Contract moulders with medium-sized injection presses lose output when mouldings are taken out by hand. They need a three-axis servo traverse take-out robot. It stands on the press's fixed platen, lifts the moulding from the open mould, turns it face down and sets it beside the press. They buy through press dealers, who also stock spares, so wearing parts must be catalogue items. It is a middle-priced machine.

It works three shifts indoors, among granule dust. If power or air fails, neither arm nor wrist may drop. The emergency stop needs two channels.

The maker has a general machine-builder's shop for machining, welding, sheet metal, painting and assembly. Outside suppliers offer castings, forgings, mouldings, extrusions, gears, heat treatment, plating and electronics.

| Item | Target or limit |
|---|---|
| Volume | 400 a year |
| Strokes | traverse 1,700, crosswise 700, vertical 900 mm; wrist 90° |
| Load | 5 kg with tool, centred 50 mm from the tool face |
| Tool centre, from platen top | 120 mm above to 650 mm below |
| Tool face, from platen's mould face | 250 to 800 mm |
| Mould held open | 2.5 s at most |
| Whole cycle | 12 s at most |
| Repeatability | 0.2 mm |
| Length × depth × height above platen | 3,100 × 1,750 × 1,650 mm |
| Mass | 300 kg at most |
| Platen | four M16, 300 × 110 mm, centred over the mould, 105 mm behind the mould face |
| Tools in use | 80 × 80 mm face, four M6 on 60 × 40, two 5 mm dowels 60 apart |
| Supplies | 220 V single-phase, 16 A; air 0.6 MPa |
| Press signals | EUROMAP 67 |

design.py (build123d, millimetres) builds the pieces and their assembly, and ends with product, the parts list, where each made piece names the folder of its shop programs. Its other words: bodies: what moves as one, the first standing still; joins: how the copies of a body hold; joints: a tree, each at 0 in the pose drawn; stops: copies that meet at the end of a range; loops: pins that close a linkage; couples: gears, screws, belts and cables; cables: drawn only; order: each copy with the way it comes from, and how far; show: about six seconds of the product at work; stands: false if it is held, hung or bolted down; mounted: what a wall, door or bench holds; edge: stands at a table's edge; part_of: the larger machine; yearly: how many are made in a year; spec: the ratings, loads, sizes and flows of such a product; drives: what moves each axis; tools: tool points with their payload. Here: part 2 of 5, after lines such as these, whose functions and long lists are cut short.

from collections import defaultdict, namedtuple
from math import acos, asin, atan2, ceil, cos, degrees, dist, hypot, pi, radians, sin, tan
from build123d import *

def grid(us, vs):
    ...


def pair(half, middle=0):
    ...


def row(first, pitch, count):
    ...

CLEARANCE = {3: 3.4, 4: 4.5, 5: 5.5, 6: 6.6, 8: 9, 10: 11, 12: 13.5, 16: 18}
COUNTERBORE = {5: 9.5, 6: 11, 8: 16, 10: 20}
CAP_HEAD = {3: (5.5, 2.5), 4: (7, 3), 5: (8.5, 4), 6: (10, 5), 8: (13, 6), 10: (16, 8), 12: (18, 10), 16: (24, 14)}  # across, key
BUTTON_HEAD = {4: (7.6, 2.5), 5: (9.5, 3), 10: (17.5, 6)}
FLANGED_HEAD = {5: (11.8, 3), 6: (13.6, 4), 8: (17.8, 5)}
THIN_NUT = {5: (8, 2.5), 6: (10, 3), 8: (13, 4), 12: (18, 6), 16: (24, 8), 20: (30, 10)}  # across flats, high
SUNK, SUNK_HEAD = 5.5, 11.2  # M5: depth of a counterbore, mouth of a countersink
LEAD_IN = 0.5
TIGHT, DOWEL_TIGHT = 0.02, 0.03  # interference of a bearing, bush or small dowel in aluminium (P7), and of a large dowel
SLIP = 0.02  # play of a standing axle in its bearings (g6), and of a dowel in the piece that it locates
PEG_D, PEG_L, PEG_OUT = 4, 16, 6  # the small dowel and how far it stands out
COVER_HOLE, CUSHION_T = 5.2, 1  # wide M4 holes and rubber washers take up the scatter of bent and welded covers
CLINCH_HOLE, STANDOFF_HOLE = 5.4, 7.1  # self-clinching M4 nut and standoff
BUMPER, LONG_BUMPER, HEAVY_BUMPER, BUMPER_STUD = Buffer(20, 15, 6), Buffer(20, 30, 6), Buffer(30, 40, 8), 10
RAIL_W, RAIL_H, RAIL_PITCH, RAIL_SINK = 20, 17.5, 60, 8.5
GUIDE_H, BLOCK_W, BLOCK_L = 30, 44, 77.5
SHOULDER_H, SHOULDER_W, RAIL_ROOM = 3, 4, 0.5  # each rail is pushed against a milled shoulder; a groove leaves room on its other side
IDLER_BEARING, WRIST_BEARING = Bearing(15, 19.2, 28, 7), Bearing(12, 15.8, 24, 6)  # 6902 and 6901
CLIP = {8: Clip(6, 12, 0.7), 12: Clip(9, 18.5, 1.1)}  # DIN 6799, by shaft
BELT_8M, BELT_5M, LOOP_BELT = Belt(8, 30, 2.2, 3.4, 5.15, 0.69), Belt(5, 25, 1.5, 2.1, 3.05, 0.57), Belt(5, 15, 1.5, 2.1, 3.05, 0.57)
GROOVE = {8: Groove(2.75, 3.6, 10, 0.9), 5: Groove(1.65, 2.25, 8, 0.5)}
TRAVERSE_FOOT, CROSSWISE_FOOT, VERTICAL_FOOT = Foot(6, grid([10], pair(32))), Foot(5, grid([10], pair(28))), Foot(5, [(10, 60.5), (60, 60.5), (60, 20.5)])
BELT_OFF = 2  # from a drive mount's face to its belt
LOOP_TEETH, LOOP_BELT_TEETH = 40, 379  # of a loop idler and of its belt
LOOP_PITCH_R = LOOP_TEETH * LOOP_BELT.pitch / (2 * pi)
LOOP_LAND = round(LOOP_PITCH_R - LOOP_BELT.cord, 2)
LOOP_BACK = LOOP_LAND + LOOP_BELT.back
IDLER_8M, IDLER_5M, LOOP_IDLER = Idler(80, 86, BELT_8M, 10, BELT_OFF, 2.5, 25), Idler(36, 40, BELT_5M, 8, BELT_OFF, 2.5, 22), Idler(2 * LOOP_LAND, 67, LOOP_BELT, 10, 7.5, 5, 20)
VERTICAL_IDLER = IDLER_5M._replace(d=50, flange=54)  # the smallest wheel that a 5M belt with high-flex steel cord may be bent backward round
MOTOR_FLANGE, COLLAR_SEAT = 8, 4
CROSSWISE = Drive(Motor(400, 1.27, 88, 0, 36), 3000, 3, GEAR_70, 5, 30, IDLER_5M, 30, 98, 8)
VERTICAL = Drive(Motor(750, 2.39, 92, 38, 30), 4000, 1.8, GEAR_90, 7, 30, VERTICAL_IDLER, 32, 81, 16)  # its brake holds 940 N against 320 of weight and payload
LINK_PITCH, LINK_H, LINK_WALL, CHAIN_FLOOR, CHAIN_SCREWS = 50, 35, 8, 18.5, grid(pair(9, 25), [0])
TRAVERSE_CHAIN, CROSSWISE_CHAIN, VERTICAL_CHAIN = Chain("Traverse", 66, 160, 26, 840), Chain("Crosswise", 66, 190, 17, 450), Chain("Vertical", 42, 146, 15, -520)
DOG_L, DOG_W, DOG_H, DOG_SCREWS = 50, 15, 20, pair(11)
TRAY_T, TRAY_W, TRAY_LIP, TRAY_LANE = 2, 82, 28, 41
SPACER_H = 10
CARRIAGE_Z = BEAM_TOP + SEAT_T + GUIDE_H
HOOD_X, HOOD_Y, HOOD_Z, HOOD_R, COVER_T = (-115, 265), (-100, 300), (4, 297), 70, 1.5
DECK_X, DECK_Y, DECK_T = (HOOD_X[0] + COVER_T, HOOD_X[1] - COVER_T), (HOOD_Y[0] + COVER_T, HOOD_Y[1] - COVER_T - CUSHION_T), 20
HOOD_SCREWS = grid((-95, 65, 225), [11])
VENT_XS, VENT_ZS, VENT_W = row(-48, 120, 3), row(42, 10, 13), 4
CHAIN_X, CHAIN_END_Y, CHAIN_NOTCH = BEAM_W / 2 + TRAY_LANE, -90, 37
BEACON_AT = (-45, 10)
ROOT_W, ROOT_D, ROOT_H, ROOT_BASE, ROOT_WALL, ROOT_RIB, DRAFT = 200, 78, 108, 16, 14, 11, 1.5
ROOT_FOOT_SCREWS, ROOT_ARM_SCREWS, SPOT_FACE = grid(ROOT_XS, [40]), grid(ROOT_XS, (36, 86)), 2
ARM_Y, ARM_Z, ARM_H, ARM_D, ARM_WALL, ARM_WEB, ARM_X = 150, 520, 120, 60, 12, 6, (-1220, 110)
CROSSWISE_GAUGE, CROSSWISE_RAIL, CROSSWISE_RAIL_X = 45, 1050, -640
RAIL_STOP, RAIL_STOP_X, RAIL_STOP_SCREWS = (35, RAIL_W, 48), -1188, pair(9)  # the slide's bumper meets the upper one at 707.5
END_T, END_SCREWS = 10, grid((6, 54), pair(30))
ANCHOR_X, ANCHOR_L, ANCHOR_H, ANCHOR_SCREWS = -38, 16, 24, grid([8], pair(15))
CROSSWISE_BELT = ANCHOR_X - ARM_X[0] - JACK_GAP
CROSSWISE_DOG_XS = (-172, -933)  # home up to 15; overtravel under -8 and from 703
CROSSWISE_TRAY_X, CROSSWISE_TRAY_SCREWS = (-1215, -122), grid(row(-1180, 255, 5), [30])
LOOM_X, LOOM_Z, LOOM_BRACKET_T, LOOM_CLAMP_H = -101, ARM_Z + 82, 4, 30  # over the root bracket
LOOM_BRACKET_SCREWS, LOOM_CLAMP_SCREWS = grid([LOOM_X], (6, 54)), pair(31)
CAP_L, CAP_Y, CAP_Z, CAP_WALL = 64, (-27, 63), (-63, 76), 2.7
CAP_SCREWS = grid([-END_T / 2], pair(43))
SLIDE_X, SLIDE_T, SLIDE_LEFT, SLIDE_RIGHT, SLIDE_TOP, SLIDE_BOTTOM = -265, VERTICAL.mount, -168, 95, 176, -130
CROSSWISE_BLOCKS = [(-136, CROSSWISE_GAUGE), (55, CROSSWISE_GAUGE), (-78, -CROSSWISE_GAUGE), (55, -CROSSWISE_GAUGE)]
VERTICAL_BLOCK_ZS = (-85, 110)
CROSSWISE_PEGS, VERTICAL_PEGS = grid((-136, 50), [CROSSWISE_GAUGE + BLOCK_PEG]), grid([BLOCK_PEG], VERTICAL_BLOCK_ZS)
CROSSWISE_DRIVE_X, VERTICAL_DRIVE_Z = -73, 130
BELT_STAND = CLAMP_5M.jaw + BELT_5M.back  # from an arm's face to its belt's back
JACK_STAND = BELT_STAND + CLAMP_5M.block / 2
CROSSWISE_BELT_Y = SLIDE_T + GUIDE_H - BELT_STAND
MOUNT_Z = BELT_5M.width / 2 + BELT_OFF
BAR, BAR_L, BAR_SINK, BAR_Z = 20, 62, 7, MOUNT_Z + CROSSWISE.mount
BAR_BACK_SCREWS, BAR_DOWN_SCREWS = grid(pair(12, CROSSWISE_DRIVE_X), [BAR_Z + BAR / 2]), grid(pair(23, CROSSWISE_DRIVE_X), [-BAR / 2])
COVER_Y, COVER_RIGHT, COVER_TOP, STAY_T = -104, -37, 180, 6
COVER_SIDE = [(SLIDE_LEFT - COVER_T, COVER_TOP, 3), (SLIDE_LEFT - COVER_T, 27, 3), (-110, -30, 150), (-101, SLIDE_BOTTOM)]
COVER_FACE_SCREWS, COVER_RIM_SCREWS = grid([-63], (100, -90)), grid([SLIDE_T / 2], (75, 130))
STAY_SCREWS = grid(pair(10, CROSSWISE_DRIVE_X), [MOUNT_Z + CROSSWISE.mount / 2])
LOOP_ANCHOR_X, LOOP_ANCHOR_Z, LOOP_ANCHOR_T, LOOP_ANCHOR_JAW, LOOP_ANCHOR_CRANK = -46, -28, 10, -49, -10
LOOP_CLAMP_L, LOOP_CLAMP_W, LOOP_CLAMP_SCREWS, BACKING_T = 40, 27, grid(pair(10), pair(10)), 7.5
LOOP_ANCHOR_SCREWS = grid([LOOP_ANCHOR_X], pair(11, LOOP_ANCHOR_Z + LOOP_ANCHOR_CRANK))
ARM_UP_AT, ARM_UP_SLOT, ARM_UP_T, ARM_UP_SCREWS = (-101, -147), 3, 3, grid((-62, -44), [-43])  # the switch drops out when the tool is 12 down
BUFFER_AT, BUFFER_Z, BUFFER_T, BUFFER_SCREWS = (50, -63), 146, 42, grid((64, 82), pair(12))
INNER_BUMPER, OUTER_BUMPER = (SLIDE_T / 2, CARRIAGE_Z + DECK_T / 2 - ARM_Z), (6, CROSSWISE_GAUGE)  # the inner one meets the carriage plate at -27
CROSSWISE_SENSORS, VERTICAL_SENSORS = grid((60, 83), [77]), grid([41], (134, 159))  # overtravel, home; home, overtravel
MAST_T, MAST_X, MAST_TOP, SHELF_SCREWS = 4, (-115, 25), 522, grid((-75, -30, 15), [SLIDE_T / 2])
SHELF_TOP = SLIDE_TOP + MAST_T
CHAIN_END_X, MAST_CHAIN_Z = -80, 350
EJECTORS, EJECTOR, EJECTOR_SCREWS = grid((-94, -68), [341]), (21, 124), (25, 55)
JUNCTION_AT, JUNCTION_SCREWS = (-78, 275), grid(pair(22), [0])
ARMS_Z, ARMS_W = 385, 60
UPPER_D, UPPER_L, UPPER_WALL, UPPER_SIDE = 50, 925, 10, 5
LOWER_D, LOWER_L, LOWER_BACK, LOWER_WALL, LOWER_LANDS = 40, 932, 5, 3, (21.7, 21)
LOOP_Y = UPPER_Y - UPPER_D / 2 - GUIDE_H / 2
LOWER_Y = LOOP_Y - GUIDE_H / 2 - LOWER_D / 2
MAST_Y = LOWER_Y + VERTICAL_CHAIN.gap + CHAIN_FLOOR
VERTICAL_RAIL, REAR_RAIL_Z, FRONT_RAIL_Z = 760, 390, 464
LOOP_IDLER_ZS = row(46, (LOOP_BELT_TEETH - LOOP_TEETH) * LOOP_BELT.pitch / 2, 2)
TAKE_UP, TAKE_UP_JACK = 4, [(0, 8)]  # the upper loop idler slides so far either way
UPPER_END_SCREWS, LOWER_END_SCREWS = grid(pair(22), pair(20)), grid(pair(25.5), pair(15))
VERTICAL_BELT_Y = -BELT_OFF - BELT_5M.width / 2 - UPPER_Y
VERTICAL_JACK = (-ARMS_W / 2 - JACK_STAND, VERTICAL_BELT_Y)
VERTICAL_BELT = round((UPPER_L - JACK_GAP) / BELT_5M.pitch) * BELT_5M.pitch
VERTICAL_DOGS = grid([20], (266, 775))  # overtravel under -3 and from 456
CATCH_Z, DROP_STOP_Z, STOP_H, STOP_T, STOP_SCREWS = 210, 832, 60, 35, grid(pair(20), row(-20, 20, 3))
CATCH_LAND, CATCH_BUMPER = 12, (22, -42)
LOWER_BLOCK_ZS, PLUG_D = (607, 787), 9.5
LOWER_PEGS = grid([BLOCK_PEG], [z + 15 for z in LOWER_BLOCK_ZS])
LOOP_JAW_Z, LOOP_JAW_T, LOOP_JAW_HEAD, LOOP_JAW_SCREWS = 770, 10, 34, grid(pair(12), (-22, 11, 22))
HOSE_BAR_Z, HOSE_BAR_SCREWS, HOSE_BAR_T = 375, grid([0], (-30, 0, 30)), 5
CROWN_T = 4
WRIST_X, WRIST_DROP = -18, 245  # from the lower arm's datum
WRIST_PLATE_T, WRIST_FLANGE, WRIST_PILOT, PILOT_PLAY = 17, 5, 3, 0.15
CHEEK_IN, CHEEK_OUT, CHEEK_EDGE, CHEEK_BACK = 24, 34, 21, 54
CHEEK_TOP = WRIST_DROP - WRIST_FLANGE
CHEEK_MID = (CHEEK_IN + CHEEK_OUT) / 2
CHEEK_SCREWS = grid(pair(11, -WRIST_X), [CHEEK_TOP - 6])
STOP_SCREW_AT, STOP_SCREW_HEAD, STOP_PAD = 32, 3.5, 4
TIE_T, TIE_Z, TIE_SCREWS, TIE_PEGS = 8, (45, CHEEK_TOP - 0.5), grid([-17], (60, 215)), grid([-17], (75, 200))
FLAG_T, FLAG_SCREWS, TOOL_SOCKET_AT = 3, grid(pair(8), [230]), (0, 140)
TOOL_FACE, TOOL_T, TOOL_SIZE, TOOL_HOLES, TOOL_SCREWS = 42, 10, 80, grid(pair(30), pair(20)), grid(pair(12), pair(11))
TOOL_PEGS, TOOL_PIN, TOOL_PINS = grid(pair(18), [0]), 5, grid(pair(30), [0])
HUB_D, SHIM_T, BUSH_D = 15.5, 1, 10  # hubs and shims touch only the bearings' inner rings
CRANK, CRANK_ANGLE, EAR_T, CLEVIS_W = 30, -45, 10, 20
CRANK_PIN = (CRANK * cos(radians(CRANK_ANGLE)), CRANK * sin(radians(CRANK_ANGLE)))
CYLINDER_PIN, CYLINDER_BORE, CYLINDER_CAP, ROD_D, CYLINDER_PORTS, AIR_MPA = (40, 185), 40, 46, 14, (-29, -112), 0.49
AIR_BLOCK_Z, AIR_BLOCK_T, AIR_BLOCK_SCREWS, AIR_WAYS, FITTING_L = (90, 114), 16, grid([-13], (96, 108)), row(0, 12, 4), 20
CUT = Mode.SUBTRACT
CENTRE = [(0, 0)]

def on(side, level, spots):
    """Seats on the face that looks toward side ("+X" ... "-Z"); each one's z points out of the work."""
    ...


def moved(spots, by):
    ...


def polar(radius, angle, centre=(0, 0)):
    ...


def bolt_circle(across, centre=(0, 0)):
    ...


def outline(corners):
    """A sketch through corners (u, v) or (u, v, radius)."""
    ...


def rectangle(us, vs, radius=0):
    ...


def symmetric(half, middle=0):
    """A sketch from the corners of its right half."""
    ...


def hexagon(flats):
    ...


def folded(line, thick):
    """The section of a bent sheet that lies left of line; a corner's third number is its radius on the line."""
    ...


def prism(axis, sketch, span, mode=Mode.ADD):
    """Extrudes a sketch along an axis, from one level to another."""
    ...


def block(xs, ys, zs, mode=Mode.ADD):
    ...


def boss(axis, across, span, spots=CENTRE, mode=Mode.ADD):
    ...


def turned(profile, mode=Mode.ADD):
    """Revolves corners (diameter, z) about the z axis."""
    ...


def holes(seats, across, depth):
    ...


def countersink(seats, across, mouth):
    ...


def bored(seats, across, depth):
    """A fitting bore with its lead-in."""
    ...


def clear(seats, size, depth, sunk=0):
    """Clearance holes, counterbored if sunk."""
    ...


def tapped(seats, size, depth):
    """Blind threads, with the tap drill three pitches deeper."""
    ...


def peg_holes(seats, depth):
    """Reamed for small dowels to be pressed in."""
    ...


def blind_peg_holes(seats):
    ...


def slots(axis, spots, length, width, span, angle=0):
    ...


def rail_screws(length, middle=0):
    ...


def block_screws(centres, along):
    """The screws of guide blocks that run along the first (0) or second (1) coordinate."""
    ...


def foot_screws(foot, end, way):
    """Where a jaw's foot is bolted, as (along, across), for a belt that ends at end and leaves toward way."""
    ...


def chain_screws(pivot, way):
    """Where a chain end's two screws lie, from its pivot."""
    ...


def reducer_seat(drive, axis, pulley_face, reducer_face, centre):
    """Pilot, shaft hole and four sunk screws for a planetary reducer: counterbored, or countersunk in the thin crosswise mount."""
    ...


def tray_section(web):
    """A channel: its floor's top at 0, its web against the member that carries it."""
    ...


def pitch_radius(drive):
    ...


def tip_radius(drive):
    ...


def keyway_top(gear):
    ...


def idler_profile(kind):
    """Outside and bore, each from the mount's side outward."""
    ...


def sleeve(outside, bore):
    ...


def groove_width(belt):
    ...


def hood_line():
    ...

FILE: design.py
def make_hood():
    with BuildPart() as hood:
        prism("X", folded(hood_line(), COVER_T), DECK_X)
        slots("Y", grid([x for middle in VENT_XS for x in pair(22.5, middle)], VENT_ZS), 40, VENT_W, (HOOD_Y[0], DECK_Y[0]))
        prism("Y", rectangle(pair(18), (-10, DECK_T + 8), 4), HOOD_Y, CUT)  # for the far bumper and the near end stop
        prism("Y", rectangle(pair(CHAIN_NOTCH, CHAIN_X), (-10, DECK_T + 4), 4), (HOOD_Y[0], DECK_Y[0]), CUT)
        holes(on("-Y", HOOD_Y[0], HOOD_SCREWS) + on("+Y", HOOD_Y[1], HOOD_SCREWS), COVER_HOLE, COVER_T)
        holes(on("+Z", HOOD_Z[1], [BEACON_AT]), 20.5, COVER_T)
    return hood.part


def make_hood_rear_wall():
    with BuildPart() as wall:
        prism("X", outline(hood_line()), (0, COVER_T))
    return wall.part


def make_hood_front_wall():
    with BuildPart() as wall:
        add(make_hood_rear_wall())
        prism("X", outline([(98, 0), (98, 24, 4), (122, 24, 4), (122, 175, 6), (284, 175, 6), (284, 0)]), (0, COVER_T), CUT)  # for the arm
        prism("X", rectangle((-56, -16), (22, 94), 4), (0, COVER_T), CUT)  # sight slot for the board's lamp
    return wall.part


# ================================================================ crosswise arm
CROSSWISE_CHAIN_X = SLIDE_X + CHAIN_END_X - CROSSWISE_CHAIN.lead
CROSSWISE_TRAY_Z = SHELF_TOP - CROSSWISE_CHAIN.gap  # top of its floor


def crosswise_section(stock=0):
    """Stock lies on the rail face and on its two shoulders, which are milled in one holding."""
    shoulder = CROSSWISE_GAUGE + RAIL_W / 2
    with BuildSketch() as section:
        add(rectangle((0, ARM_D), pair(ARM_H / 2), 1))
        add(rectangle((-SHOULDER_H, 0), pair(shoulder + SHOULDER_W)))
        add(rectangle((-SHOULDER_H, -stock), pair(shoulder - stock)), mode=CUT)
        for side in (-1, 1):
            add(rectangle((ARM_WALL, ARM_D - ARM_WALL), sorted((side * ARM_WEB / 2, side * (ARM_H / 2 - ARM_WEB))), 3), mode=CUT)
    return section.sketch


def make_crosswise_arm():
    with BuildPart() as arm:
        prism("X", crosswise_section(), ARM_X)
        holes(on("-Y", 0, grid(rail_screws(CROSSWISE_RAIL, CROSSWISE_RAIL_X), pair(CROSSWISE_GAUGE))), 5, ARM_WALL)
        holes(on("-Y", 0, grid([RAIL_STOP_X + d for d in RAIL_STOP_SCREWS], pair(CROSSWISE_GAUGE)) + moved(ANCHOR_SCREWS, (ANCHOR_X, 0))), 6, ARM_WALL)
        holes(on("+Y", ARM_D, moved(ROOT_ARM_SCREWS, (0, CARRIAGE_Z + DECK_T - ARM_Z))), 8, ARM_WALL)
        holes(on("+Y", ARM_D, CROSSWISE_TRAY_SCREWS), 5, ARM_WALL)
        holes(on("-Y", 0, foot_screws(CROSSWISE_FOOT, ANCHOR_X - CROSSWISE_BELT, 1)), CROSSWISE_FOOT.screw, ARM_WALL)
        tapped(on("+Z", ARM_H / 2, [(x + d, ARM_WALL / 2) for x in CROSSWISE_DOG_XS for d in DOG_SCREWS] + LOOM_BRACKET_SCREWS), 5, 12)
        tapped(on("-X", ARM_X[0], END_SCREWS), 6, 14)
    return arm.part


def make_arm_end_plate():
    with BuildPart() as plate:
        prism("X", rectangle((CAP_Y[0] + 3.5, ARM_D), pair(ARM_H / 2 - 0.5), 5), (-END_T, 0))
        clear(on("-X", -END_T, END_SCREWS + [(-JACK_STAND, 0)]), 6, END_T)
        tapped(on("+Y", ARM_D, CAP_SCREWS), 4, 9)
    return plate.part


def cap_form(wall=0):
    """The cap's outside, or its hollow at a wall's depth; both are drafted toward the nose."""
    lean, front, rear, low, high = tan(radians(DRAFT)), CAP_Y[0] + wall, CAP_Y[1] - wall, CAP_Z[0] + wall, CAP_Z[1] - wall
    nose, chin, far = wall - CAP_L, 0.7 * wall - 24, -CAP_L - 10
    with BuildPart() as form:
        prism("Y", outline([(0, low), (0, high), (nose, high + nose * lean, 12 - wall), (nose, 42, 30 - wall), (chin, low - chin * lean, 14 - wall)]), CAP_Y)
        prism("Z", outline([(0, front), (0, rear), (far, rear + far * lean), (far, front - far * lean)]), (low - 1, high + 1), Mode.INTERSECT)
        cheeks = [face for face in form.faces() if abs(face.normal_at().Y) > 0.9]
        fillet([edge for face in cheeks for edge in face.edges() if edge.center().X < -0.1], 7 - wall)
    return form.part


def cap_moulding():
    with BuildPart() as moulding:
        add(cap_form())
        add(cap_form(CAP_WALL), mode=CUT)
        for _, z in CAP_SCREWS:
            block((-END_T - 3, 0), (ARM_D, CAP_Y[1]), pair(4.5, z))  # flat seats for the screws
    return moulding.part


def make_tip_cap():
    with BuildPart() as cap:
        add(cap_moulding())
        clear(on("+Y", CAP_Y[1], CAP_SCREWS), 4, CAP_Y[1] - ARM_D)
    return cap.part


def make_rail_stop():
    length, width, high = RAIL_STOP
    with BuildPart() as stop:
        block(pair(length / 2), pair(width / 2), (0, high))
        clear(on("+Z", high, grid(RAIL_STOP_SCREWS, [0])), 6, high)
    return stop.part


def make_belt_anchor():
    with BuildPart() as anchor:
        block((0, ANCHOR_L), (-ANCHOR_H, 0), pair(23))
        clear(on("-Y", -ANCHOR_H, ANCHOR_SCREWS), 6, ANCHOR_H)
        clear(on("-X", 0, [(-JACK_STAND, 0)]), 6, ANCHOR_L)
    return anchor.part


def make_loom_bracket():
    lane = ARM_D + TRAY_LANE
    with BuildPart() as bracket:
        prism("Z", rectangle(pair(10, LOOM_X), (0, lane + 38), 3), (0, LOOM_BRACKET_T))
        clear(on("-Z", 0, LOOM_BRACKET_SCREWS), 5, LOOM_BRACKET_T)
        holes(on("-Z", 0, grid([LOOM_X], [lane + y for y in LOOM_CLAMP_SCREWS])), 4, LOOM_BRACKET_T)
    return bracket.part


def make_crosswise_tray():
    with BuildPart() as tray:
        prism("X", tray_section(55), CROSSWISE_TRAY_X)
        clear(on("+Y", TRAY_T, moved(CROSSWISE_TRAY_SCREWS, (0, -CROSSWISE_TRAY_Z))), 5, TRAY_T)
        clear(on("+Z", 0, grid(chain_screws(CROSSWISE_CHAIN_X, 1), [TRAY_LANE])), 5, TRAY_T)
    return tray.part


# ================================================================ slide
VERTICAL_BELT_X = -ARMS_W / 2 - BELT_STAND
STAY_Y = COVER_Y + COVER_T


def make_slide_plate():
    notch = BAR_Z + 0.5
    with BuildPart() as plate:
        prism("Y", outline([
            (SLIDE_LEFT, SLIDE_TOP, 3), (SLIDE_LEFT, 31), (-157, 20), (-119, 20), (-116, notch, 6), (-19, notch, 6), (-19, -18, 6), (-103, -18, 3),
            (-103, -72, 5), (-53.5, -72, 1), (-53.5, -64, 5.5), (-26, -64, 5.5), (-26, SLIDE_BOTTOM, 5), (SLIDE_RIGHT, SLIDE_BOTTOM, 5), (SLIDE_RIGHT, SLIDE_TOP, 5)]), (0, SLIDE_T))
        clear(on("-Y", 0, block_screws(CROSSWISE_BLOCKS, 0)), 5, SLIDE_T, SUNK)
        clear(on("+Y", SLIDE_T, block_screws(grid([0], VERTICAL_BLOCK_ZS), 1) + LOOP_ANCHOR_SCREWS), 5, SLIDE_T, SUNK)
        clear(on("+Y", SLIDE_T, moved(BUFFER_SCREWS, (0, BUFFER_Z))), 8, SLIDE_T)
        reducer_seat(VERTICAL, "Y", 0, SLIDE_T, (VERTICAL_BELT_X - VERTICAL.rise, VERTICAL_DRIVE_Z))
        holes(on("-Y", 0, grid([VERTICAL_BELT_X - VERTICAL_IDLER.d / 2], pair(VERTICAL.spread, VERTICAL_DRIVE_Z))), VERTICAL_IDLER.screw, SLIDE_T)
        clear(on("+Y", SLIDE_T, BAR_BACK_SCREWS), 6, SLIDE_T, BAR_SINK)
        holes(on("-Y", 0, CROSSWISE_SENSORS + VERTICAL_SENSORS), 12, SLIDE_T)
        tapped(on("+Z", SLIDE_TOP, SHELF_SCREWS), 5, 11)
        tapped(on("-X", SLIDE_LEFT, COVER_RIM_SCREWS), 4, 10)
        tapped(on("+X", SLIDE_RIGHT, [INNER_BUMPER]) + on("-X", SLIDE_LEFT, [OUTER_BUMPER]), LONG_BUMPER.stud, 12)
        peg_holes(on("-Y", 0, CROSSWISE_PEGS + VERTICAL_PEGS), SLIDE_T)
    return plate.part


def make_crosswise_mount():
    """Carries the reducer in front of the slide plate, and the idlers on a tongue that reaches through it."""
    idler_y, front = CROSSWISE_BELT_Y - IDLER_5M.d / 2, STAY_Y + STAY_T
    left, right = pair(CROSSWISE.spread + 10, CROSSWISE_DRIVE_X)
    waist = CROSSWISE_DRIVE_X + BAR_L / 2
    with BuildPart() as mount:
        prism("Z", outline([(left, front, 5), (waist, front, 5), (waist, 1, 6), (right, 10, 6), (right, idler_y + 11, 8), (left, idler_y + 11, 8)]), (MOUNT_Z, BAR_Z))
        reducer_seat(CROSSWISE, "Z", MOUNT_Z, BAR_Z, (CROSSWISE_DRIVE_X, CROSSWISE_BELT_Y - CROSSWISE.rise))
        holes(on("+Z", BAR_Z, grid(pair(CROSSWISE.spread, CROSSWISE_DRIVE_X), [idler_y])), IDLER_5M.screw, CROSSWISE.mount)
        holes(on("+Z", BAR_Z, BAR_DOWN_SCREWS), 6, CROSSWISE.mount)
        tapped(on("-Y", front, STAY_SCREWS), 4, 8)
    return mount.part


def make_mount_bar():
    with BuildPart() as bar:
        block(pair(BAR_L / 2, CROSSWISE_DRIVE_X), (-BAR, 0), (BAR_Z, BAR_Z + BAR))
        holes(on("-Y", -BAR, BAR_BACK_SCREWS), 6, BAR)
        clear(on("+Z", BAR_Z + BAR, BAR_DOWN_SCREWS), 6, BAR, BAR_SINK)
    return bar.part


def make_loop_anchor():
    """Holds one run of the loop belt to the slide, and carries the arm-up switch."""
    outer, inner = pair(LOOP_ANCHOR_T / 2, LOOP_ANCHOR_X)
    (front, rear), (low, high), (web_low, web_high) = pair(LOOP_CLAMP_W / 2, LOOP_Y), pair(LOOP_CLAMP_L / 2), pair(LOOP_CLAMP_L / 2, LOOP_ANCHOR_CRANK)
    with BuildPart() as anchor:
        prism("X", outline([(0, web_low), (0, web_high), (rear + 10, web_high, 6), (rear, high), (front, high), (front, low), (rear, low, 6), (rear + 10, web_low)]), (outer, inner))
        block((inner, -LOOP_BACK), (front, rear), (low, high))
        block((outer, LOOP_ANCHOR_JAW), (front, rear + 4), (web_low, high), CUT)
        clear(on("+X", -LOOP_BACK, moved(LOOP_CLAMP_SCREWS, (LOOP_Y, 0))), 4, 30)
        tapped(on("+Y", 0, moved(LOOP_ANCHOR_SCREWS, (0, -LOOP_ANCHOR_Z))), 5, 12)
        holes(on("-X", outer, moved(ARM_UP_SCREWS, (0, -LOOP_ANCHOR_Z))), 4, LOOP_ANCHOR_T)
    return anchor.part


def make_switch_bracket():
    """Holds the arm-up switch under the cover, where it reads the lower arm itself."""
    (y, z), ((first, level), (second, _)) = ARM_UP_AT, ARM_UP_SCREWS
    with BuildPart() as bracket:
        prism("X", outline([(second + 8, level - 8, 3), (second + 8, level + 8, 3), (first - 10, level + 8, 3), (y + 1, -90, 10), (y + 1, z + 15, 1.5), (y - 13, z + 15, 3),
                            (y - 13, z - 15, 3), (y + 17, z - 15, 3), (y + 17, -100, 10)]), (0, ARM_UP_T))
        slots("X", [ARM_UP_AT], 12.5 + 2 * ARM_UP_SLOT, 12.5, (0, ARM_UP_T), 90)
        clear(on("-X", 0, ARM_UP_SCREWS), 4, ARM_UP_T)
    return bracket.part


def make_loop_backing_plate():
    """Lies inside the loop belt, with its ridges between the belt's teeth."""
    belt = LOOP_BELT
    floor, ridge = BACKING_T - belt.tooth - 0.1, belt.pitch - groove_width(belt)
    with BuildPart() as plate:
        prism("X", rectangle(pair(LOOP_CLAMP_W / 2), pair(LOOP_CLAMP_L / 2 - 1), 2), (0, floor))
        for z in row((belt.pitch - LOOP_CLAMP_L) / 2, belt.pitch, LOOP_CLAMP_L // belt.pitch):
            block((floor, BACKING_T), pair(belt.width / 2), pair(ridge / 2, z))
        holes(on("-X", 0, LOOP_CLAMP_SCREWS), 4, floor)
    return plate.part


def make_buffer_bracket():
    """Carries both bumpers of the upper arm, and reaches round its sensor dogs."""
    x, y = BUFFER_AT
    with BuildPart() as bracket:
        prism("Z", outline([(55, 0), (55, y + 16, 9), (x - 17, y + 16, 4), (x - 17, y - 16, 4), (91, y - 16, 20), (91, 0)]), pair(BUFFER_T / 2))
        tapped(on("+Z", BUFFER_T / 2, [BUFFER_AT]), HEAVY_BUMPER.stud, 12)
        tapped(on("-Z", -BUFFER_T / 2, [BUFFER_AT]), BUMPER.stud, 12)
        tapped(on("+Y", 0, BUFFER_SCREWS), 8, 21)
    return bracket.part


def make_cover_face():
    with BuildPart() as face:
        prism("Y", outline([(COVER_RIGHT, COVER_TOP), *COVER_SIDE, (COVER_RIGHT, SLIDE_BOTTOM)]), (0, COVER_T))
        prism("Y", rectangle((-55, 0), pair(LOOP_CLAMP_L / 2 + 2, LOOP_ANCHOR_Z), 2), (0, COVER_T), CUT)
        prism("Y", rectangle((-45, 0), pair(32, SLIDE_BOTTOM), 2), (0, COVER_T), CUT)  # for the wrist in overtravel
        slots("Y", grid([-104], row(40, 10, 11)), 46, VENT_W, (0, COVER_T))
        holes(on("-Y", 0, COVER_FACE_SCREWS), COVER_HOLE, COVER_T)
    return face.part


def make_cover_rim():
    with BuildPart() as rim:
        prism("Y", folded([(CROSSWISE_DRIVE_X - 34, COVER_TOP), *COVER_SIDE], COVER_T), (STAY_Y, SLIDE_T - 1))
        holes(on("-X", SLIDE_LEFT - COVER_T, COVER_RIM_SCREWS), COVER_HOLE, COVER_T)
        prism("X", rectangle((OUTER_BUMPER[0] - 12, 2 * SLIDE_T), pair(12, OUTER_BUMPER[1]), 4), (SLIDE_LEFT - COVER_T, SLIDE_LEFT), CUT)  # for the bumper
    return rim.part


def make_cover_stay():
    (x, top), (_, bottom), (tab, z) = *COVER_FACE_SCREWS, STAY_SCREWS[0]
    with BuildPart() as stay:
        prism("Y", outline([(x + 7, bottom - 8, 3), (x + 7, top + 8, 3), (x - 7, top + 8, 3), (tab - 9, z + 9, 3), (tab - 9, z - 9, 3), (x - 7, bottom - 8, 3)]), (0, STAY_T))
        holes(on("-Y", 0, COVER_FACE_SCREWS), 4, STAY_T)
        clear(on("-Y", 0, STAY_SCREWS), 4, STAY_T)
        countersink(on("-Y", 0, STAY_SCREWS), CLEARANCE[4], 9)
    return stay.part


SHELF_CHAIN_Y = SLIDE_T + GUIDE_H + ARM_D + TRAY_LANE


def make_mast_shelf():
    with BuildPart() as shelf:
        prism("Z", outline([(-100, 0, 4), (MAST_X[1], 0, 4), (MAST_X[1], SHELF_CHAIN_Y + 36, 8), (CHAIN_END_X, SHELF_CHAIN_Y + 36, 4), (CHAIN_END_X, 110, 4),
                            (MAST_X[0] - 5, 110, 4), (MAST_X[0] - 5, 19, 4), (-100, 19, 4)]), (0, MAST_T))
        clear(on("-Z", 0, SHELF_SCREWS + grid(chain_screws(CHAIN_END_X, 1), [SHELF_CHAIN_Y])), 5, MAST_T)
    return shelf.part


def make_mast():
    left, right = MAST_X
    with BuildPart() as mast:
        prism("Z", folded([(left, 105), (left, MAST_Y), (right, MAST_Y)], MAST_T), (SHELF_TOP, MAST_TOP))
        prism("X", outline([(105, SHELF_TOP + 50), (105, MAST_TOP), (MAST_Y + 24, MAST_TOP)]), (left, left + MAST_T), CUT)
        prism("Y", rectangle((-42, right + 20), (SHELF_TOP - 20, MAST_CHAIN_Z - 62), 10), (MAST_Y, MAST_Y + MAST_T), CUT)  # cable way
        clear(on("-Y", MAST_Y, grid([0], chain_screws(MAST_CHAIN_Z, -1))), 5, MAST_T)
        holes(on("-Y", MAST_Y, [(x, z + d) for x, z in EJECTORS for d in EJECTOR_SCREWS] + moved(JUNCTION_SCREWS, JUNCTION_AT)), 4, MAST_T)
    return mast.part


# ================================================================ vertical arms
def upper_section(stock=0):
    """Each rail lies in a groove; stock lies on its floor and sides, which are milled."""
    with BuildSketch() as section:
        add(rectangle(pair(ARMS_W / 2), pair(UPPER_D / 2), 1))
        add(rectangle(pair(RAIL_W / 2 + SHOULDER_W), pair(UPPER_D / 2 + SHOULDER_H), 0.5))
        for side in (-1, 1):
            add(rectangle((stock - RAIL_W / 2, RAIL_W / 2 + RAIL_ROOM - stock), sorted((side * (UPPER_D / 2 + stock), side * UPPER_D))), mode=CUT)
        add(rectangle(pair(ARMS_W / 2 - UPPER_SIDE), pair(UPPER_D / 2 - UPPER_WALL), 3), mode=CUT)
    return section.sketch


def make_upper_arm():
    with BuildPart() as arm:
        prism("Z", upper_section(), (0, UPPER_L))
        holes(on("+Y", UPPER_D / 2, grid([0], rail_screws(VERTICAL_RAIL, REAR_RAIL_Z))), 5, UPPER_WALL)
        holes(on("-Y", -UPPER_D / 2, grid([0], rail_screws(VERTICAL_RAIL, FRONT_RAIL_Z))), 5, UPPER_WALL)
        holes(on("-Y", -UPPER_D / 2, [(0, LOOP_IDLER_ZS[0])]), 10, UPPER_WALL)
        slots("Y", [(0, LOOP_IDLER_ZS[1])], CLEARANCE[10] + 2 * TAKE_UP, CLEARANCE[10], (-UPPER_D / 2, UPPER_WALL - UPPER_D / 2), 90)
        tapped(on("+X", ARMS_W / 2, [(y, z + d) for y, z in VERTICAL_DOGS for d in DOG_SCREWS] + moved(STOP_SCREWS, (0, CATCH_Z)) + moved(STOP_SCREWS, (0, DROP_STOP_Z))), 5, 15)
        tapped(on("-X", -ARMS_W / 2, [(VERTICAL_BELT_Y + y, z) for z, y in foot_screws(VERTICAL_FOOT, VERTICAL_BELT, -1)]), VERTICAL_FOOT.screw, 15)
        tapped(on("-Z", 0, UPPER_END_SCREWS) + on("+Z", UPPER_L, UPPER_END_SCREWS), 5, 12)
    return arm.part


def make_upper_end_plate():
    x, y = VERTICAL_JACK
    with BuildPart() as plate:
        prism("Z", outline([(x - 8, -UPPER_D / 2, 3), (ARMS_W / 2, -UPPER_D / 2, 3), (ARMS_W / 2, UPPER_D / 2, 3), (-29, UPPER_D / 2, 7), (-29, y + 22, 3), (x - 8, y + 22, 3)]), (0, END_T))
        clear(on("-Z", 0, UPPER_END_SCREWS), 5, END_T)
        clear(on("-Z", 0, [VERTICAL_JACK, *TAKE_UP_JACK]), 6, END_T)
    return plate.part


def make_take_up_block():
    """The nut of the upper loop idler, inside the upper arm; a jack screw draws it toward the arm's end."""
    front = UPPER_WALL - UPPER_D / 2
    with BuildPart() as nut:
        block(pair(15), (front, -front - 1), pair(12.5))
        tapped(on("-Y", front, CENTRE), 10, 12.5)
        holes(on("+Z", 12.5, TAKE_UP_JACK), 6, 25)
    return nut.part


def make_drop_stop():
    """Lands the upper arm on its bumper."""
    with BuildPart() as stop:
        block((0, STOP_T), pair(UPPER_D / 2), pair(STOP_H / 2))
        clear(on("-X", 0, STOP_SCREWS), 5, STOP_T)
    return stop.part


def make_catch_block():
    """Ends the upper arm's rise, and carries the bumper that catches the lower arm if the loop belt breaks or is off."""
    front, nose = -UPPER_D / 2 - 2, CATCH_BUMPER[1] - HEAVY_BUMPER.d / 2
    with BuildPart() as catch:
        block((0, CATCH_LAND), (front, UPPER_D / 2), pair(STOP_H / 2))
        block((6, STOP_T + 2), (nose, 4), pair(STOP_H / 2))  # stands clear of the loop belt
        clear(on("+X", STOP_T + 2, STOP_SCREWS), 5, STOP_T + 2, STOP_T + 2 - CATCH_LAND)
        tapped(on("+Z", STOP_H / 2, [CATCH_BUMPER]), HEAVY_BUMPER.stud, 12)
    return catch.part


def lower_section(stock=0):
    """A tube with a screw land in each corner; stock lies on its back, which is milled flat for the guide blocks."""
    side, front, back = ARMS_W / 2 - LOWER_WALL, LOWER_WALL - LOWER_D / 2, LOWER_D / 2 - LOWER_BACK
    front_land, back_land = LOWER_LANDS
    with BuildSketch() as section:
        add(rectangle(pair(ARMS_W / 2), pair(LOWER_D / 2), 2))
        add(rectangle(pair(ARMS_W / 2 - 2), (back, LOWER_D / 2 + stock)))
        add(symmetric([(front_land, front, 0.5), (front_land, -8.5, 1), (side, -8.5, 1), (side, 8.5, 0.5), (back_land, 8.5, 0.5), (back_land, back, 0.5)]), mode=CUT)
    return section.sketch


def make_lower_arm():
    screws = block_screws(grid([0], LOWER_BLOCK_ZS), 1)
    with BuildPart() as arm:
        prism("Z", lower_section(), (0, LOWER_L))
        clear(on("+Y", LOWER_D / 2, screws), 5, LOWER_BACK)
        holes(on("-Y", -LOWER_D / 2, screws), PLUG_D, LOWER_WALL + 1)  # driver holes
        clear(on("-Y", -LOWER_D / 2, moved(HOSE_BAR_SCREWS, (0, HOSE_BAR_Z))), 5, LOWER_WALL)
        holes(on("+X", ARMS_W / 2, moved(LOOP_JAW_SCREWS, (0, LOOP_JAW_Z))), 5, 12)
        peg_holes(on("+Y", LOWER_D / 2, LOWER_PEGS), LOWER_D / 2)
        tapped(on("-Z", 0, LOWER_END_SCREWS) + on("+Z", LOWER_L, LOWER_END_SCREWS), 5, 15)
    return arm.part


def make_loop_jaw():
    """Holds the other run of the loop belt to the lower arm; its head lands on the catch block's bumper."""
    middle = LOOP_Y - LOWER_Y
    with BuildPart() as jaw:
        block((0, LOOP_JAW_T), pair(LOWER_D / 2), pair(STOP_H / 2))
        block((LOOP_BACK - ARMS_W / 2, LOOP_JAW_HEAD), (LOWER_D / 2 - 2, middle + LOOP_CLAMP_W / 2), pair(STOP_H / 2))
        clear(on("+X", LOOP_JAW_HEAD, moved(LOOP_CLAMP_SCREWS, (middle, 0))), 4, LOOP_JAW_HEAD)
        clear(on("-X", 0, LOOP_JAW_SCREWS), 5, LOOP_JAW_T)
    return jaw.part


def make_hose_bar():
    """The tubes inside the lower arm are tied to its two waists."""
    with BuildPart() as bar:
        prism("Y", rectangle(pair(12), pair(40), 3), (0, HOSE_BAR_T))
        slots("Y", grid(pair(12), pair(15)), 12, 6, (0, HOSE_BAR_T))
        holes(on("-Y", 0, HOSE_BAR_SCREWS), 5, HOSE_BAR_T)
    return bar.part


def make_arm_crown():
    """Closes the lower arm's head; its lug takes the chain's moving end."""
    lug, rear, ear = 14, CHAIN_FLOOR + CROWN_T, LOOP_Y - LOWER_Y - LOOP_CLAMP_W / 2 - 2  # the ears pass the slide's loop clamp
    pivot = ARM_Z + MAST_CHAIN_Z - VERTICAL_CHAIN.lead - ARMS_Z - LOWER_L
    with BuildPart() as crown:
        prism("Z", symmetric([(ARMS_W / 2 + 1.5, -LOWER_D / 2 - 1, 3), (ARMS_W / 2 + 1.5, ear, 3), (lug + 4, ear), (lug + 4, 12, 1.5)]), (0, CROWN_T))
        prism("X", folded([(0, 0), (rear, 0), (rear, pivot - 8)], CROWN_T), pair(lug))
        prism("Z", rectangle(pair(15), (-12, 9), 3), (0, CROWN_T), CUT)  # for the tubes
        clear(on("-Z", 0, LOWER_END_SCREWS), 5, CROWN_T)
        seats = on("+Y", rear, grid([0], chain_screws(pivot, -1)))
        clear(seats, 5, CROWN_T)
        countersink(seats, CLEARANCE[5], SUNK_HEAD)  # the lug passes the loop idler's screw
    return crown.part


# ================================================================ wrist
def wrist_plate_body():
    """Its pilot enters the lower arm; the cheeks lie against its tongue and under its flange, the tie against the tongue's end."""
    front, back, relief = WRIST_X - CHEEK_EDGE, WRIST_X + CHEEK_BACK, 24  # the lower loop idler dips into the relief in overtravel
    pilot = (LOWER_WALL - LOWER_D / 2 + PILOT_PLAY, LOWER_D / 2 - LOWER_BACK - PILOT_PLAY)
    with BuildPart() as plate:
        prism("Z", outline([(front, -CHEEK_OUT), (back, -CHEEK_OUT), (back, CHEEK_OUT), (relief, CHEEK_OUT, 2), (relief, CHEEK_IN, 5.5),
                            (-relief, CHEEK_IN, 5.5), (-relief, CHEEK_OUT, 2), (front, CHEEK_OUT)]), (-WRIST_FLANGE, 0))
        block((front + TIE_T, back), pair(CHEEK_IN), (-WRIST_PLATE_T, -WRIST_FLANGE))
        prism("Z", rectangle(pair(min(LOWER_LANDS) - PILOT_PLAY), pilot, 2), (0, WRIST_PILOT))
        prism("Z", rectangle(pair(17), pair(12), 5.5), (-WRIST_PLATE_T, WRIST_PILOT), CUT)  # for the tubes
        clear(on("-Z", -WRIST_PLATE_T, LOWER_END_SCREWS), 5, WRIST_PLATE_T)
        holes(on("+Y", CHEEK_IN, moved(CHEEK_SCREWS, (WRIST_X, -WRIST_DROP))), 5, 2 * CHEEK_IN)
    return plate.part


def make_wrist_plate():
    with BuildPart() as plate:
        add(wrist_plate_body())
        chamfer(plate.faces().sort_by(Axis.Z)[-1].edges(), LEAD_IN)
    return plate.part


def stop_screws(side):
    return on("-X", -CHEEK_EDGE, [(side * CHEEK_MID, STOP_SCREW_AT)]) + on("-Z", -CHEEK_EDGE, [(STOP_SCREW_AT, side * CHEEK_MID)])


def wrist_cheek(side):
    outer, thick = ("+Y" if side > 0 else "-Y", side * CHEEK_OUT), CHEEK_OUT - CHEEK_IN
    with BuildPart() as cheek:
        prism("Y", outline([(-CHEEK_EDGE, CHEEK_TOP), (-CHEEK_EDGE, -CHEEK_EDGE, 20), (40, -CHEEK_EDGE, 3), (40, 10, 10), (20, 35, 20), (20, 135, 20), (CHEEK_BACK, 172, 15), (CHEEK_BACK, CHEEK_TOP)]), (side * CHEEK_IN, side * CHEEK_OUT))
        holes(on(*outer, CENTRE), 20, thick)
        bored(on(*outer, CENTRE), WRIST_BEARING.outside - TIGHT, WRIST_BEARING.width)
        bored(on(*outer, [CYLINDER_PIN]), BUSH_D - TIGHT, thick)
        clear(on(*outer, TIE_SCREWS), 4, thick)
        holes(on(*outer, TIE_PEGS), PEG_D + SLIP, thick)
        clear(on(*outer, CHEEK_SCREWS), 5, thick)
        tapped(stop_screws(side), 5, 15)
    return cheek.part


def make_rear_cheek():
    with BuildPart() as cheek:
        add(wrist_cheek(1))
        holes(on("+Y", CHEEK_OUT, [TOOL_SOCKET_AT]), 12, CHEEK_OUT - CHEEK_IN)  # the tool's plug points along the mould's parting, away from both halves
    return cheek.part


def make_front_cheek():
    with BuildPart() as cheek:
        add(wrist_cheek(-1))
        holes(on("-Y", -CHEEK_OUT, AIR_BLOCK_SCREWS), 4, CHEEK_OUT - CHEEK_IN)
    return cheek.part

def make_wrist_tie():
    with BuildPart() as tie:
        block((-CHEEK_EDGE, TIE_T - CHEEK_EDGE), pair(CHEEK_IN), TIE_Z)
        holes(on("-X", -CHEEK_EDGE, FLAG_SCREWS), 4, TIE_T)
        blind_peg_holes(on("-Y", -CHEEK_IN, TIE_PEGS) + on("+Y", CHEEK_IN, TIE_PEGS))
        tapped(on("-Y", -CHEEK_IN, TIE_SCREWS) + on("+Y", CHEEK_IN, TIE_SCREWS), 4, 12)
    return tie.part


def make_switch_flag():
    """What the arm-up switch reads."""
    with BuildPart() as flag:
        prism("X", rectangle((-15, ARM_UP_AT[0] - LOWER_Y + 7), (WRIST_DROP - 50, WRIST_DROP), 3), (-CHEEK_EDGE - FLAG_T, -CHEEK_EDGE))
        clear(on("+X", -CHEEK_EDGE, FLAG_SCREWS), 4, FLAG_T)
    return flag.part


def make_flip_block():
    face, hub = TOOL_T - TOOL_FACE, CHEEK_OUT - WRIST_BEARING.width - SLIP  # the hubs fill the room between the bearings
    with BuildPart() as flip:
        prism("Y", outline([(face, -20), (12, -11, 10), (12, 11, 10), (face, 20)]), pair(CHEEK_IN - 0.5))
        prism("Y", outline([(face, -20), (4, -31, 10), (31, -31, 9), (31, -14, 9), (12, 11), (face, 20)]), pair(EAR_T / 2))  # crank
        boss("Y", HUB_D, pair(hub))
        bored(on("+Y", hub, CENTRE), WRIST_BEARING.bore, 2 * hub)
        bored(on("+Y", EAR_T / 2, [CRANK_PIN]), BUSH_D - TIGHT, EAR_T)
        blind_peg_holes(on("-X", face, TOOL_PEGS))
        tapped(on("-X", face, TOOL_SCREWS), 5, 10)
        holes(on("-X", face, CENTRE), 6, -face)
    return flip.part


def make_tool_plate():
    with BuildPart() as plate:
        prism("X", rectangle(pair(TOOL_SIZE / 2), pair(TOOL_SIZE / 2), 5), (-TOOL_FACE, TOOL_T - TOOL_FACE))
        clear(on("-X", -TOOL_FACE, TOOL_SCREWS), 5, TOOL_T, SUNK)
        holes(on("-X", -TOOL_FACE, TOOL_PEGS), PEG_D + SLIP, TOOL_T)
        holes(on("-X", -TOOL_FACE, TOOL_HOLES), 6, TOOL_T)  # the tool's four M6
        bored(on("-X", -TOOL_FACE, TOOL_PINS), TOOL_PIN, TOOL_T)  # H7, for the tool's two dowels
    return plate.part


PINS = {"wrist": (12, 0.01, CHEEK_OUT + SHIM_T), "cylinder": (8, 0.04, CHEEK_OUT), "crank": (8, 0.04, CLEVIS_W / 2)}  # size, play, half the grip
CLIP_PLAY, PIN_END = 0.05, 4


def pin_profile(size, play, grip):
    across, clip, start, end = size - play, CLIP[size], grip + CLIP_PLAY, grip + PIN_END
    half = [(across, start), (clip.groove, start), (clip.groove, start + clip.thick + 0.05), (across, start + clip.thick + 0.05), (across, end - LEAD_IN), (across - 2 * LEAD_IN, end), (0, end)]
    return [(d, -z) for d, z in reversed(half)] + half


def grooved_pin(name):
    with BuildPart() as pin:
        turned(pin_profile(*PINS[name]))
    return pin.part


def make_wrist_pin():
    return grooved_pin("wrist")


def make_cylinder_pin():
    return grooved_pin("cylinder")


def make_crank_pin():
    return grooved_pin("crank")


def make_air_block():
    """Four ways to the tool: two vacuum, two grip."""
    low, high = AIR_BLOCK_Z
    with BuildPart() as air:
        block((-CHEEK_EDGE, 44), pair(AIR_BLOCK_T / 2), AIR_BLOCK_Z)
        holes(on("+Z", high, grid(AIR_WAYS, [0])), 4.2, high - low)
        holes(on("+Z", high, grid(AIR_WAYS, [0])) + on("-Z", low, grid(AIR_WAYS, [0])), 5, 7)
        clear(on("-Y", -AIR_BLOCK_T / 2, AIR_BLOCK_SCREWS), 4, AIR_BLOCK_T)
    return air.part


# ================================================================ bought parts
def shank(size, length):
    tip = min(0.12 * size, 0.6)
    return [(0, -length), (size - 2 * tip, -length), (size, tip - length)]


def make_cap_screw(size, length):
    head, key = CAP_HEAD[size]
    with BuildPart() as screw:
        turned([*shank(size, length), (size, 0), (head, 0), (head, 0.9 * size), (head - 0.18 * size, size), (0, size)])
        prism("Z", hexagon(key), (0.45 * size, size), CUT)
    return screw.part


def make_button_screw(size, length):
    (head, key), high = BUTTON_HEAD[size], 0.55 * size
    with BuildPart() as screw:
        turned([*shank(size, length), (size, 0), (head, 0), (head, 0.15 * high), (0.9 * head, 0.4 * high), (0.42 * head, high), (0, high)])
        prism("Z", hexagon(key), (0.4 * high, high), CUT)
    return screw.part


def make_flanged_screw(size, length):
    """ISO 7380-2."""
    (flange, key), high = FLANGED_HEAD[size], 0.55 * size
    with BuildPart() as screw:
        turned([*shank(size, length), (size, 0), (flange, 0), (flange, high / 3), (0.75 * flange, high / 3), (0.4 * flange, high), (0, high)])
        prism("Z", hexagon(key), (0.4 * high, high), CUT)
    return screw.part


def make_countersunk_screw(size, length):
    with BuildPart() as screw:
        turned([*shank(size, length), (size, -0.62 * size), (2.24 * size, 0), (0, 0)])
        prism("Z", hexagon(BUTTON_HEAD[size][1]), (-0.44 * size, 0), CUT)
    return screw.part


def make_set_screw(size, length):
    with BuildPart() as screw:
        turned([*shank(size, length), (size, 0), (0, 0)])
        prism("Z", hexagon(size / 2), (-3.5, 0), CUT)
    return screw.part


def make_hexagon_screw(size, length):
    with BuildPart() as screw:
        turned([*shank(size, length), (size, 0), (0, 0)])
        prism("Z", hexagon(THIN_NUT[size][0]), (0, 0.7 * size))
    return screw.part


def make_stop_pad():
    """Cast onto the stop screw's head."""
    with BuildPart() as pad:
        boss("Z", THIN_NUT[5][0], (STOP_SCREW_HEAD, STOP_SCREW_HEAD + STOP_PAD))
    return pad.part


def make_nut(size, flats=None, high=None):
    with BuildPart() as nut:
        prism("Z", hexagon(flats or THIN_NUT[size][0]), (0, high or THIN_NUT[size][1]))
        boss("Z", size, (0, size), mode=CUT)
    return nut.part


def make_spacer(size):
    with BuildPart() as spacer:
        prism("Z", hexagon(CAP_HEAD[size][0]), (0, SPACER_H))
        boss("Z", size, (-6, 0))
        boss("Z", size, (SPACER_H - 8, SPACER_H), mode=CUT)
    return spacer.part


def make_clinch_nut():
    return sleeve([(CLINCH_HOLE, -0.9), (CLINCH_HOLE, 0), (7.9, 0), (7.9, 2)], [(4, -0.9), (4, 2)])


def make_ring(outside, bore, high):
    return sleeve([(outside, 0), (outside, high)], [(bore, 0), (bore, high)])


def make_nylon_insert_nut():
    with BuildPart() as nut:
        add(make_nut(4, 7, 3.2))
        turned([(4, 3.2), (6.6, 3.2), (5.6, 5), (4, 5)])
    return nut.part


def make_earth_stud():
    with BuildPart() as pin:
        turned([(0, 0), (5, 0), (5, 15.4), (3.8, 16), (0, 16)])
    return pin.part


def make_ring_terminal():
    with BuildPart() as lug:
        add(make_ring(10, 5.3, 1))
        block((4, 10), pair(2.5), (0, 1))
        block((10, 20), pair(3), (0, 6))
    return lug.part


def make_port_plug():
    with BuildPart() as plug:
        turned([(0, -10), (6, -10), (6, 0), (8, 0), (8, 8), (0, 8)])
    return plug.part


def make_dowel(across, length):
    lead = across / 10
    with BuildPart() as dowel:
        turned([(0, 0), (across - 2 * lead, 0), (across, lead), (across, length - lead), (across - 2 * lead, length), (0, length)])
    return dowel.part


def make_clip(clip):
    with BuildPart() as ring:
        turned([(clip.groove, 0), (clip.outside, 0), (clip.outside, clip.thick), (clip.groove, clip.thick)])
        block((0, clip.outside), pair(0.42 * clip.groove), (0, clip.thick), CUT)
    return ring.part


def make_bearing_ring(bearing, outer):
    """Balls, cage and seals are drawn with the outer ring, as a ridge that runs in the inner ring's groove"""
    land, (low, high) = bearing.inner + 0.4 * outer, pair(1 - 0.02 * outer, bearing.width / 2)
    race = bearing.inner - 1.2 + 0.04 * outer
    track = [(land, 0), (land, low), (race, low), (race, high), (land, high), (land, bearing.width)]
    return sleeve(grid([bearing.outside], (0, bearing.width)), track) if outer else sleeve(track, grid([bearing.bore], (0, bearing.width)))


def rail_section(play=0):
    half = RAIL_W / 2 + play
    return symmetric([(half, 0), (half, 6 + play), (half - 3, 9 + play), (half - 3, 11 - play), (half, 14 - play), (half, 16 + play), (half - 1.5, RAIL_H + play)])


def make_rail(length):
    with BuildPart() as rail:
        prism("X", rail_section(), pair(length / 2))
        seats = on("+Z", RAIL_H, grid(rail_screws(length), [0]))
        holes(seats, 6, RAIL_H)
        holes(seats, COUNTERBORE[5], RAIL_SINK)
    return rail.part


def make_guide_block():
    with BuildPart() as runner:
        block(pair(25.25), pair(BLOCK_W / 2), (4.6, GUIDE_H))
        prism("X", rectangle(pair(BLOCK_W / 2 - 0.5), (5, GUIDE_H - 1), 2), pair(BLOCK_L / 2))  # end caps with wipers
        boss("X", 6, (BLOCK_L / 2, BLOCK_L / 2 + 9), [(0, 24)])  # grease nipple
        prism("X", rail_section(0.03), pair(BLOCK_L), CUT)
        holes(on("+Z", GUIDE_H, block_screws(CENTRE, 0)), 5, 6.5)
    return runner.part


def key_span(gear):
    return (gear.reach - 22, gear.reach - 2)


def make_key(gear):
    with BuildPart() as key:
        block((keyway_top(gear) - 0.3 - gear.key, keyway_top(gear) - 0.3), pair(gear.key / 2), key_span(gear))
    return key.part


def make_reducer(gear):
    """Its output face lies at z = 0; the planets inside are left out"""
    with BuildPart() as case:
        turned([(0, 3), (gear.pilot - 0.04, 3), (gear.pilot - 0.04, 0), (gear.outside, 0), (gear.outside, -gear.barrel), (0, -gear.barrel)])
        prism("Z", rectangle(pair(gear.size / 2), pair(gear.size / 2), 5), (-gear.length, -gear.barrel))
        turned([(0, 3), (gear.shaft + 5.06, 3), (gear.shaft + 5.06, -14), (gear.size - 20, -14), (gear.size - 20, -28), (24.06, -28), (24.06, -44), (gear.size - 24, -44),
                (gear.size - 24, 4 - gear.length), (gear.motor_pilot, 4 - gear.length), (gear.motor_pilot, -gear.length), (0, -gear.length)], CUT)
        holes(on("+Z", 0, bolt_circle(gear.circle)), gear.screw, 12)
        holes(on("-Z", -gear.length, bolt_circle(gear.motor_circle)), 5, 14)
        holes(collar_screw(gear, gear.size / 2), 9, gear.size / 2)  # for the key
    return case.part


def make_reducer_output(gear):
    with BuildPart() as shaft:
        turned([(0, gear.reach), (gear.shaft - 1, gear.reach), (gear.shaft - 0.02, gear.reach - LEAD_IN), (gear.shaft - 0.02, 4), (gear.shaft + 5, 4), (gear.shaft + 5, -14.1),
                (gear.size - 22, -14.1), (gear.size - 22, -27.9), (0, -27.9)])
        add(make_key(gear), mode=CUT)
    return shaft.part


def motor_shaft_length(gear):
    return gear.size / 2 - 5


def collar_screw(gear, level):
    return on("+Y", level, [(gear.motor_shaft / 2 + 4.2, 13 - gear.length)])


def make_reducer_input(gear):
    mouth, floor = 6 - gear.length, motor_shaft_length(gear) + 1 - gear.length
    with BuildPart() as hub:
        turned([(0, -28.1), (24, -28.1), (24, -44.1), (gear.motor_shaft + 16, -44.1), (gear.motor_shaft + 16, mouth), (gear.motor_shaft, mouth), (gear.motor_shaft, floor), (0, floor)])
        block((0, gear.size), pair(0.75), (mouth, floor), CUT)  # slit of the clamping collar
        holes(collar_screw(gear, 20), 7.5, 20 - COLLAR_SEAT)
        clear(collar_screw(gear, COLLAR_SEAT), 4, COLLAR_SEAT)
        holes(collar_screw(gear, 0), 4, 20)
    return hub.part


def motor_sockets(drive):
    """The mouths of the power and the encoder socket."""
    motor = drive.motor
    return [(x, drive.gear.size / 2 + 4, -motor.body - motor.brake - motor.cap / 2 + 2) for x in pair(9)]


def make_motor(drive):
    """Its flange lies at z = 0."""
    motor, gear, half = drive.motor, drive.gear, drive.gear.size / 2
    rear, flute = -motor.body - motor.brake, gear.motor_circle / 2 ** 1.5 - 5
    with BuildPart() as case:
        prism("Z", rectangle(pair(half), pair(half), 5), (-MOTOR_FLANGE, 0))
        prism("Z", symmetric([(flute, -half, 2), (flute, -flute, 4), (half, -flute, 2), (half, flute, 2), (flute, flute, 4), (flute, half, 2)]), (rear, -MOTOR_FLANGE))
        turned([(0, rear), (gear.size - 10, rear), (gear.size - 10, rear - motor.cap, 6), (0, rear - motor.cap)])  # encoder
        boss("Z", gear.motor_pilot - 0.04, (0, 3))
        for x, y, z in motor_sockets(drive):
            boss("Y", 14, (10, y), [(x, z)])
        turned([(0, 3), (gear.motor_shaft + 0.06, 3), (gear.motor_shaft + 0.06, -16), (half + 1, -16), (half + 1, 16 - motor.body), (12.06, 16 - motor.body), (12.06, rear - 11), (0, rear - 11)], CUT)
        clear(on("+Z", 0, bolt_circle(gear.motor_circle)), 5, MOTOR_FLANGE)
    return case.part


def make_rotor(drive):
    motor, gear = drive.motor, drive.gear
    tip, tail = motor_shaft_length(gear), -motor.body - motor.brake - 10
    with BuildPart() as rotor:
        turned([(0, tip), (gear.motor_shaft, tip), (gear.motor_shaft, -16.1), (gear.size / 2, -16.1), (gear.size / 2, 16.1 - motor.body), (12, 16.1 - motor.body), (12, tail), (0, tail)])
    return rotor.part


def toothed_disc(belt, teeth, tip):
    """A pulley's section: each groove has a round root, flanks that open outward and rounded tips."""
    groove = GROOVE[belt.pitch]
    flank = polar(groove.root, radians(90 + groove.flare), (tip - groove.deep + groove.root, 0))
    mouth = polar(groove.deep, radians(groove.flare), flank)
    with BuildSketch(mode=Mode.PRIVATE) as gap:
        with BuildLine():
            ThreePointArc(flank, (tip - groove.deep, 0), (flank[0], -flank[1]))
            Polyline((flank[0], -flank[1]), (mouth[0], -mouth[1]), mouth, flank)
        make_face()
    with BuildSketch(mode=Mode.PRIVATE) as disc:
        Circle(tip)
        with PolarLocations(0, teeth):
            add(gap.sketch, mode=CUT)
        fillet([corner for corner in disc.vertices() if hypot(corner.X, corner.Y) > tip - 0.01], groove.tip)
    return disc.sketch


def pulley_width(drive):
    return drive.idler.belt.width + 2


def pulley_screw(drive, radius):
    return on("-X", -radius, [(0, pulley_width(drive) / 2)])


def make_pulley(drive):
    width, gear = pulley_width(drive), drive.gear
    with BuildPart() as wheel:
        prism("Z", toothed_disc(drive.idler.belt, drive.teeth, tip_radius(drive)).rotate(Axis.Z, 180 / drive.teeth), (0, width))
        bored(on("+Z", width, CENTRE) + on("-Z", 0, CENTRE), gear.shaft, width / 2)
        block((0, keyway_top(gear)), pair(gear.key / 2), (0, width), CUT)
        holes(pulley_screw(drive, tip_radius(drive)), 6, tip_radius(drive))
    return wheel.part


def make_loop_idler():
    outside, bore = idler_profile(LOOP_IDLER)
    between = (outside[1][1], outside[-2][1])
    with BuildPart() as wheel:
        boss("Z", LOOP_IDLER.flange, (outside[0][1], between[0]))
        prism("Z", toothed_disc(LOOP_BELT, LOOP_TEETH, LOOP_LAND), between)
        boss("Z", LOOP_IDLER.flange, (between[1], outside[-1][1]))
        turned([(0, bore[0][1]), *bore, (0, bore[-1][1])], CUT)
    return wheel.part


def toothed_outline(belt, teeth, corners=(), root=0):
    """A sketch along round teeth, closed through corners. A tooth is its point on the land and the angle that it points along."""
    half = belt.tooth_w / 2
    form = [(-root, -half), (belt.tooth - half, -half), (belt.tooth, 0), (belt.tooth - half, half), (-root, half)]
    laid, edges = [[polar(aside, angle + pi / 2, polar(out, angle, point)) for out, aside in form] for point, angle in teeth], []
    for tooth, onward in zip(laid, [after[:2] for after in laid[1:]] + [[*corners, *laid[0][:2]]]):
        line = tooth[3:] + onward
        edges += [Edge.make_three_point_arc(*tooth[1:4]), *[Edge.make_line(a, b) for a, b in zip(line, line[1:])]]
    return Face(Wire(edges))


def make_belt(clamp, length):
    """The straight run between two clamps: its land at z = 0, its teeth below."""
    belt = clamp.belt
    count = round(length / belt.pitch)
    mouths = (clamp.length // belt.pitch, count - clamp.length // belt.pitch)  # a tooth is trimmed off at each jaw's lip
    with BuildPart() as run:
        teeth = [((k * belt.pitch, 0), -pi / 2) for k in range(1, count) if k not in mouths]
        prism("Y", toothed_outline(belt, teeth, [(length - 2, 0), (length - 2, belt.back), (2, belt.back), (2, 0)]), pair(belt.width / 2))
    return run.part


def make_belt_wrap(drive):
    """The bight of the same belt round idlers and pulley. It travels with the drive, so it is drawn apart from the run"""
    belt, roll = drive.idler.belt, drive.idler.d / 2
    wheel, idler, land = (0, drive.rise), (drive.spread, roll), tip_radius(drive)
    leave = atan2(roll - drive.rise, drive.spread) + acos((land + belt.back + roll) / dist(wheel, idler))
    foot = 1.5 * pi - acos((roll - 0.1) / (roll + belt.back))
    with BuildSketch() as band:
        with BuildLine():
            for depth in (0, belt.back):
                big, small = land + depth, roll + belt.back - depth
                ThreePointArc(polar(big, pi / 2, wheel), polar(big, pi / 4, wheel), polar(big, leave, wheel))
                Line(polar(big, leave, wheel), polar(small, leave + pi, idler))
                ThreePointArc(polar(small, leave + pi, idler), polar(small, (leave + pi + foot) / 2, idler), polar(small, foot, idler))
            Line(polar(roll, foot, idler), polar(roll + belt.back, foot, idler))
            mirror(about=Plane.YZ)
        make_face()
    start, end = polar(land, leave, wheel), polar(roll + belt.back, leave + pi, idler)
    arc, teeth = (pi / 2 - leave) * pitch_radius(drive), []
    for along in row(belt.pitch / 2, belt.pitch, int((arc + dist(start, end)) / belt.pitch)):
        angle = pi / 2 - min(along, arc) / pitch_radius(drive)
        x, y = polar(max(along - arc, 0), leave - pi / 2, polar(land, angle, wheel))
        teeth += [((x, y), angle + pi), ((-x, y), -angle)]
    with BuildPart() as wrap:
        prism("Z", band.sketch, (BELT_OFF, BELT_OFF + belt.width))
        prism("Z", Sketch([toothed_outline(belt, [tooth], root=0.3) for tooth in teeth]), (BELT_OFF, BELT_OFF + belt.width))
    return wrap.part


def loop_teeth():
    """The loop belt's teeth, up its right run and down its left, in step with the loop jaw."""
    (low, high), pitch, teeth = LOOP_IDLER_ZS, LOOP_BELT.pitch, []
    for along in row((LOOP_JAW_Z - low) % pitch, pitch, LOOP_BELT_TEETH):
        left, gone = divmod(along, LOOP_BELT_TEETH * pitch / 2)
        run = min(gone, high - low)
        angle = left * pi + (gone - run) / LOOP_PITCH_R
        teeth.append((polar(LOOP_LAND, angle, (0, high - run if left else low + run)), angle + pi))
    return teeth
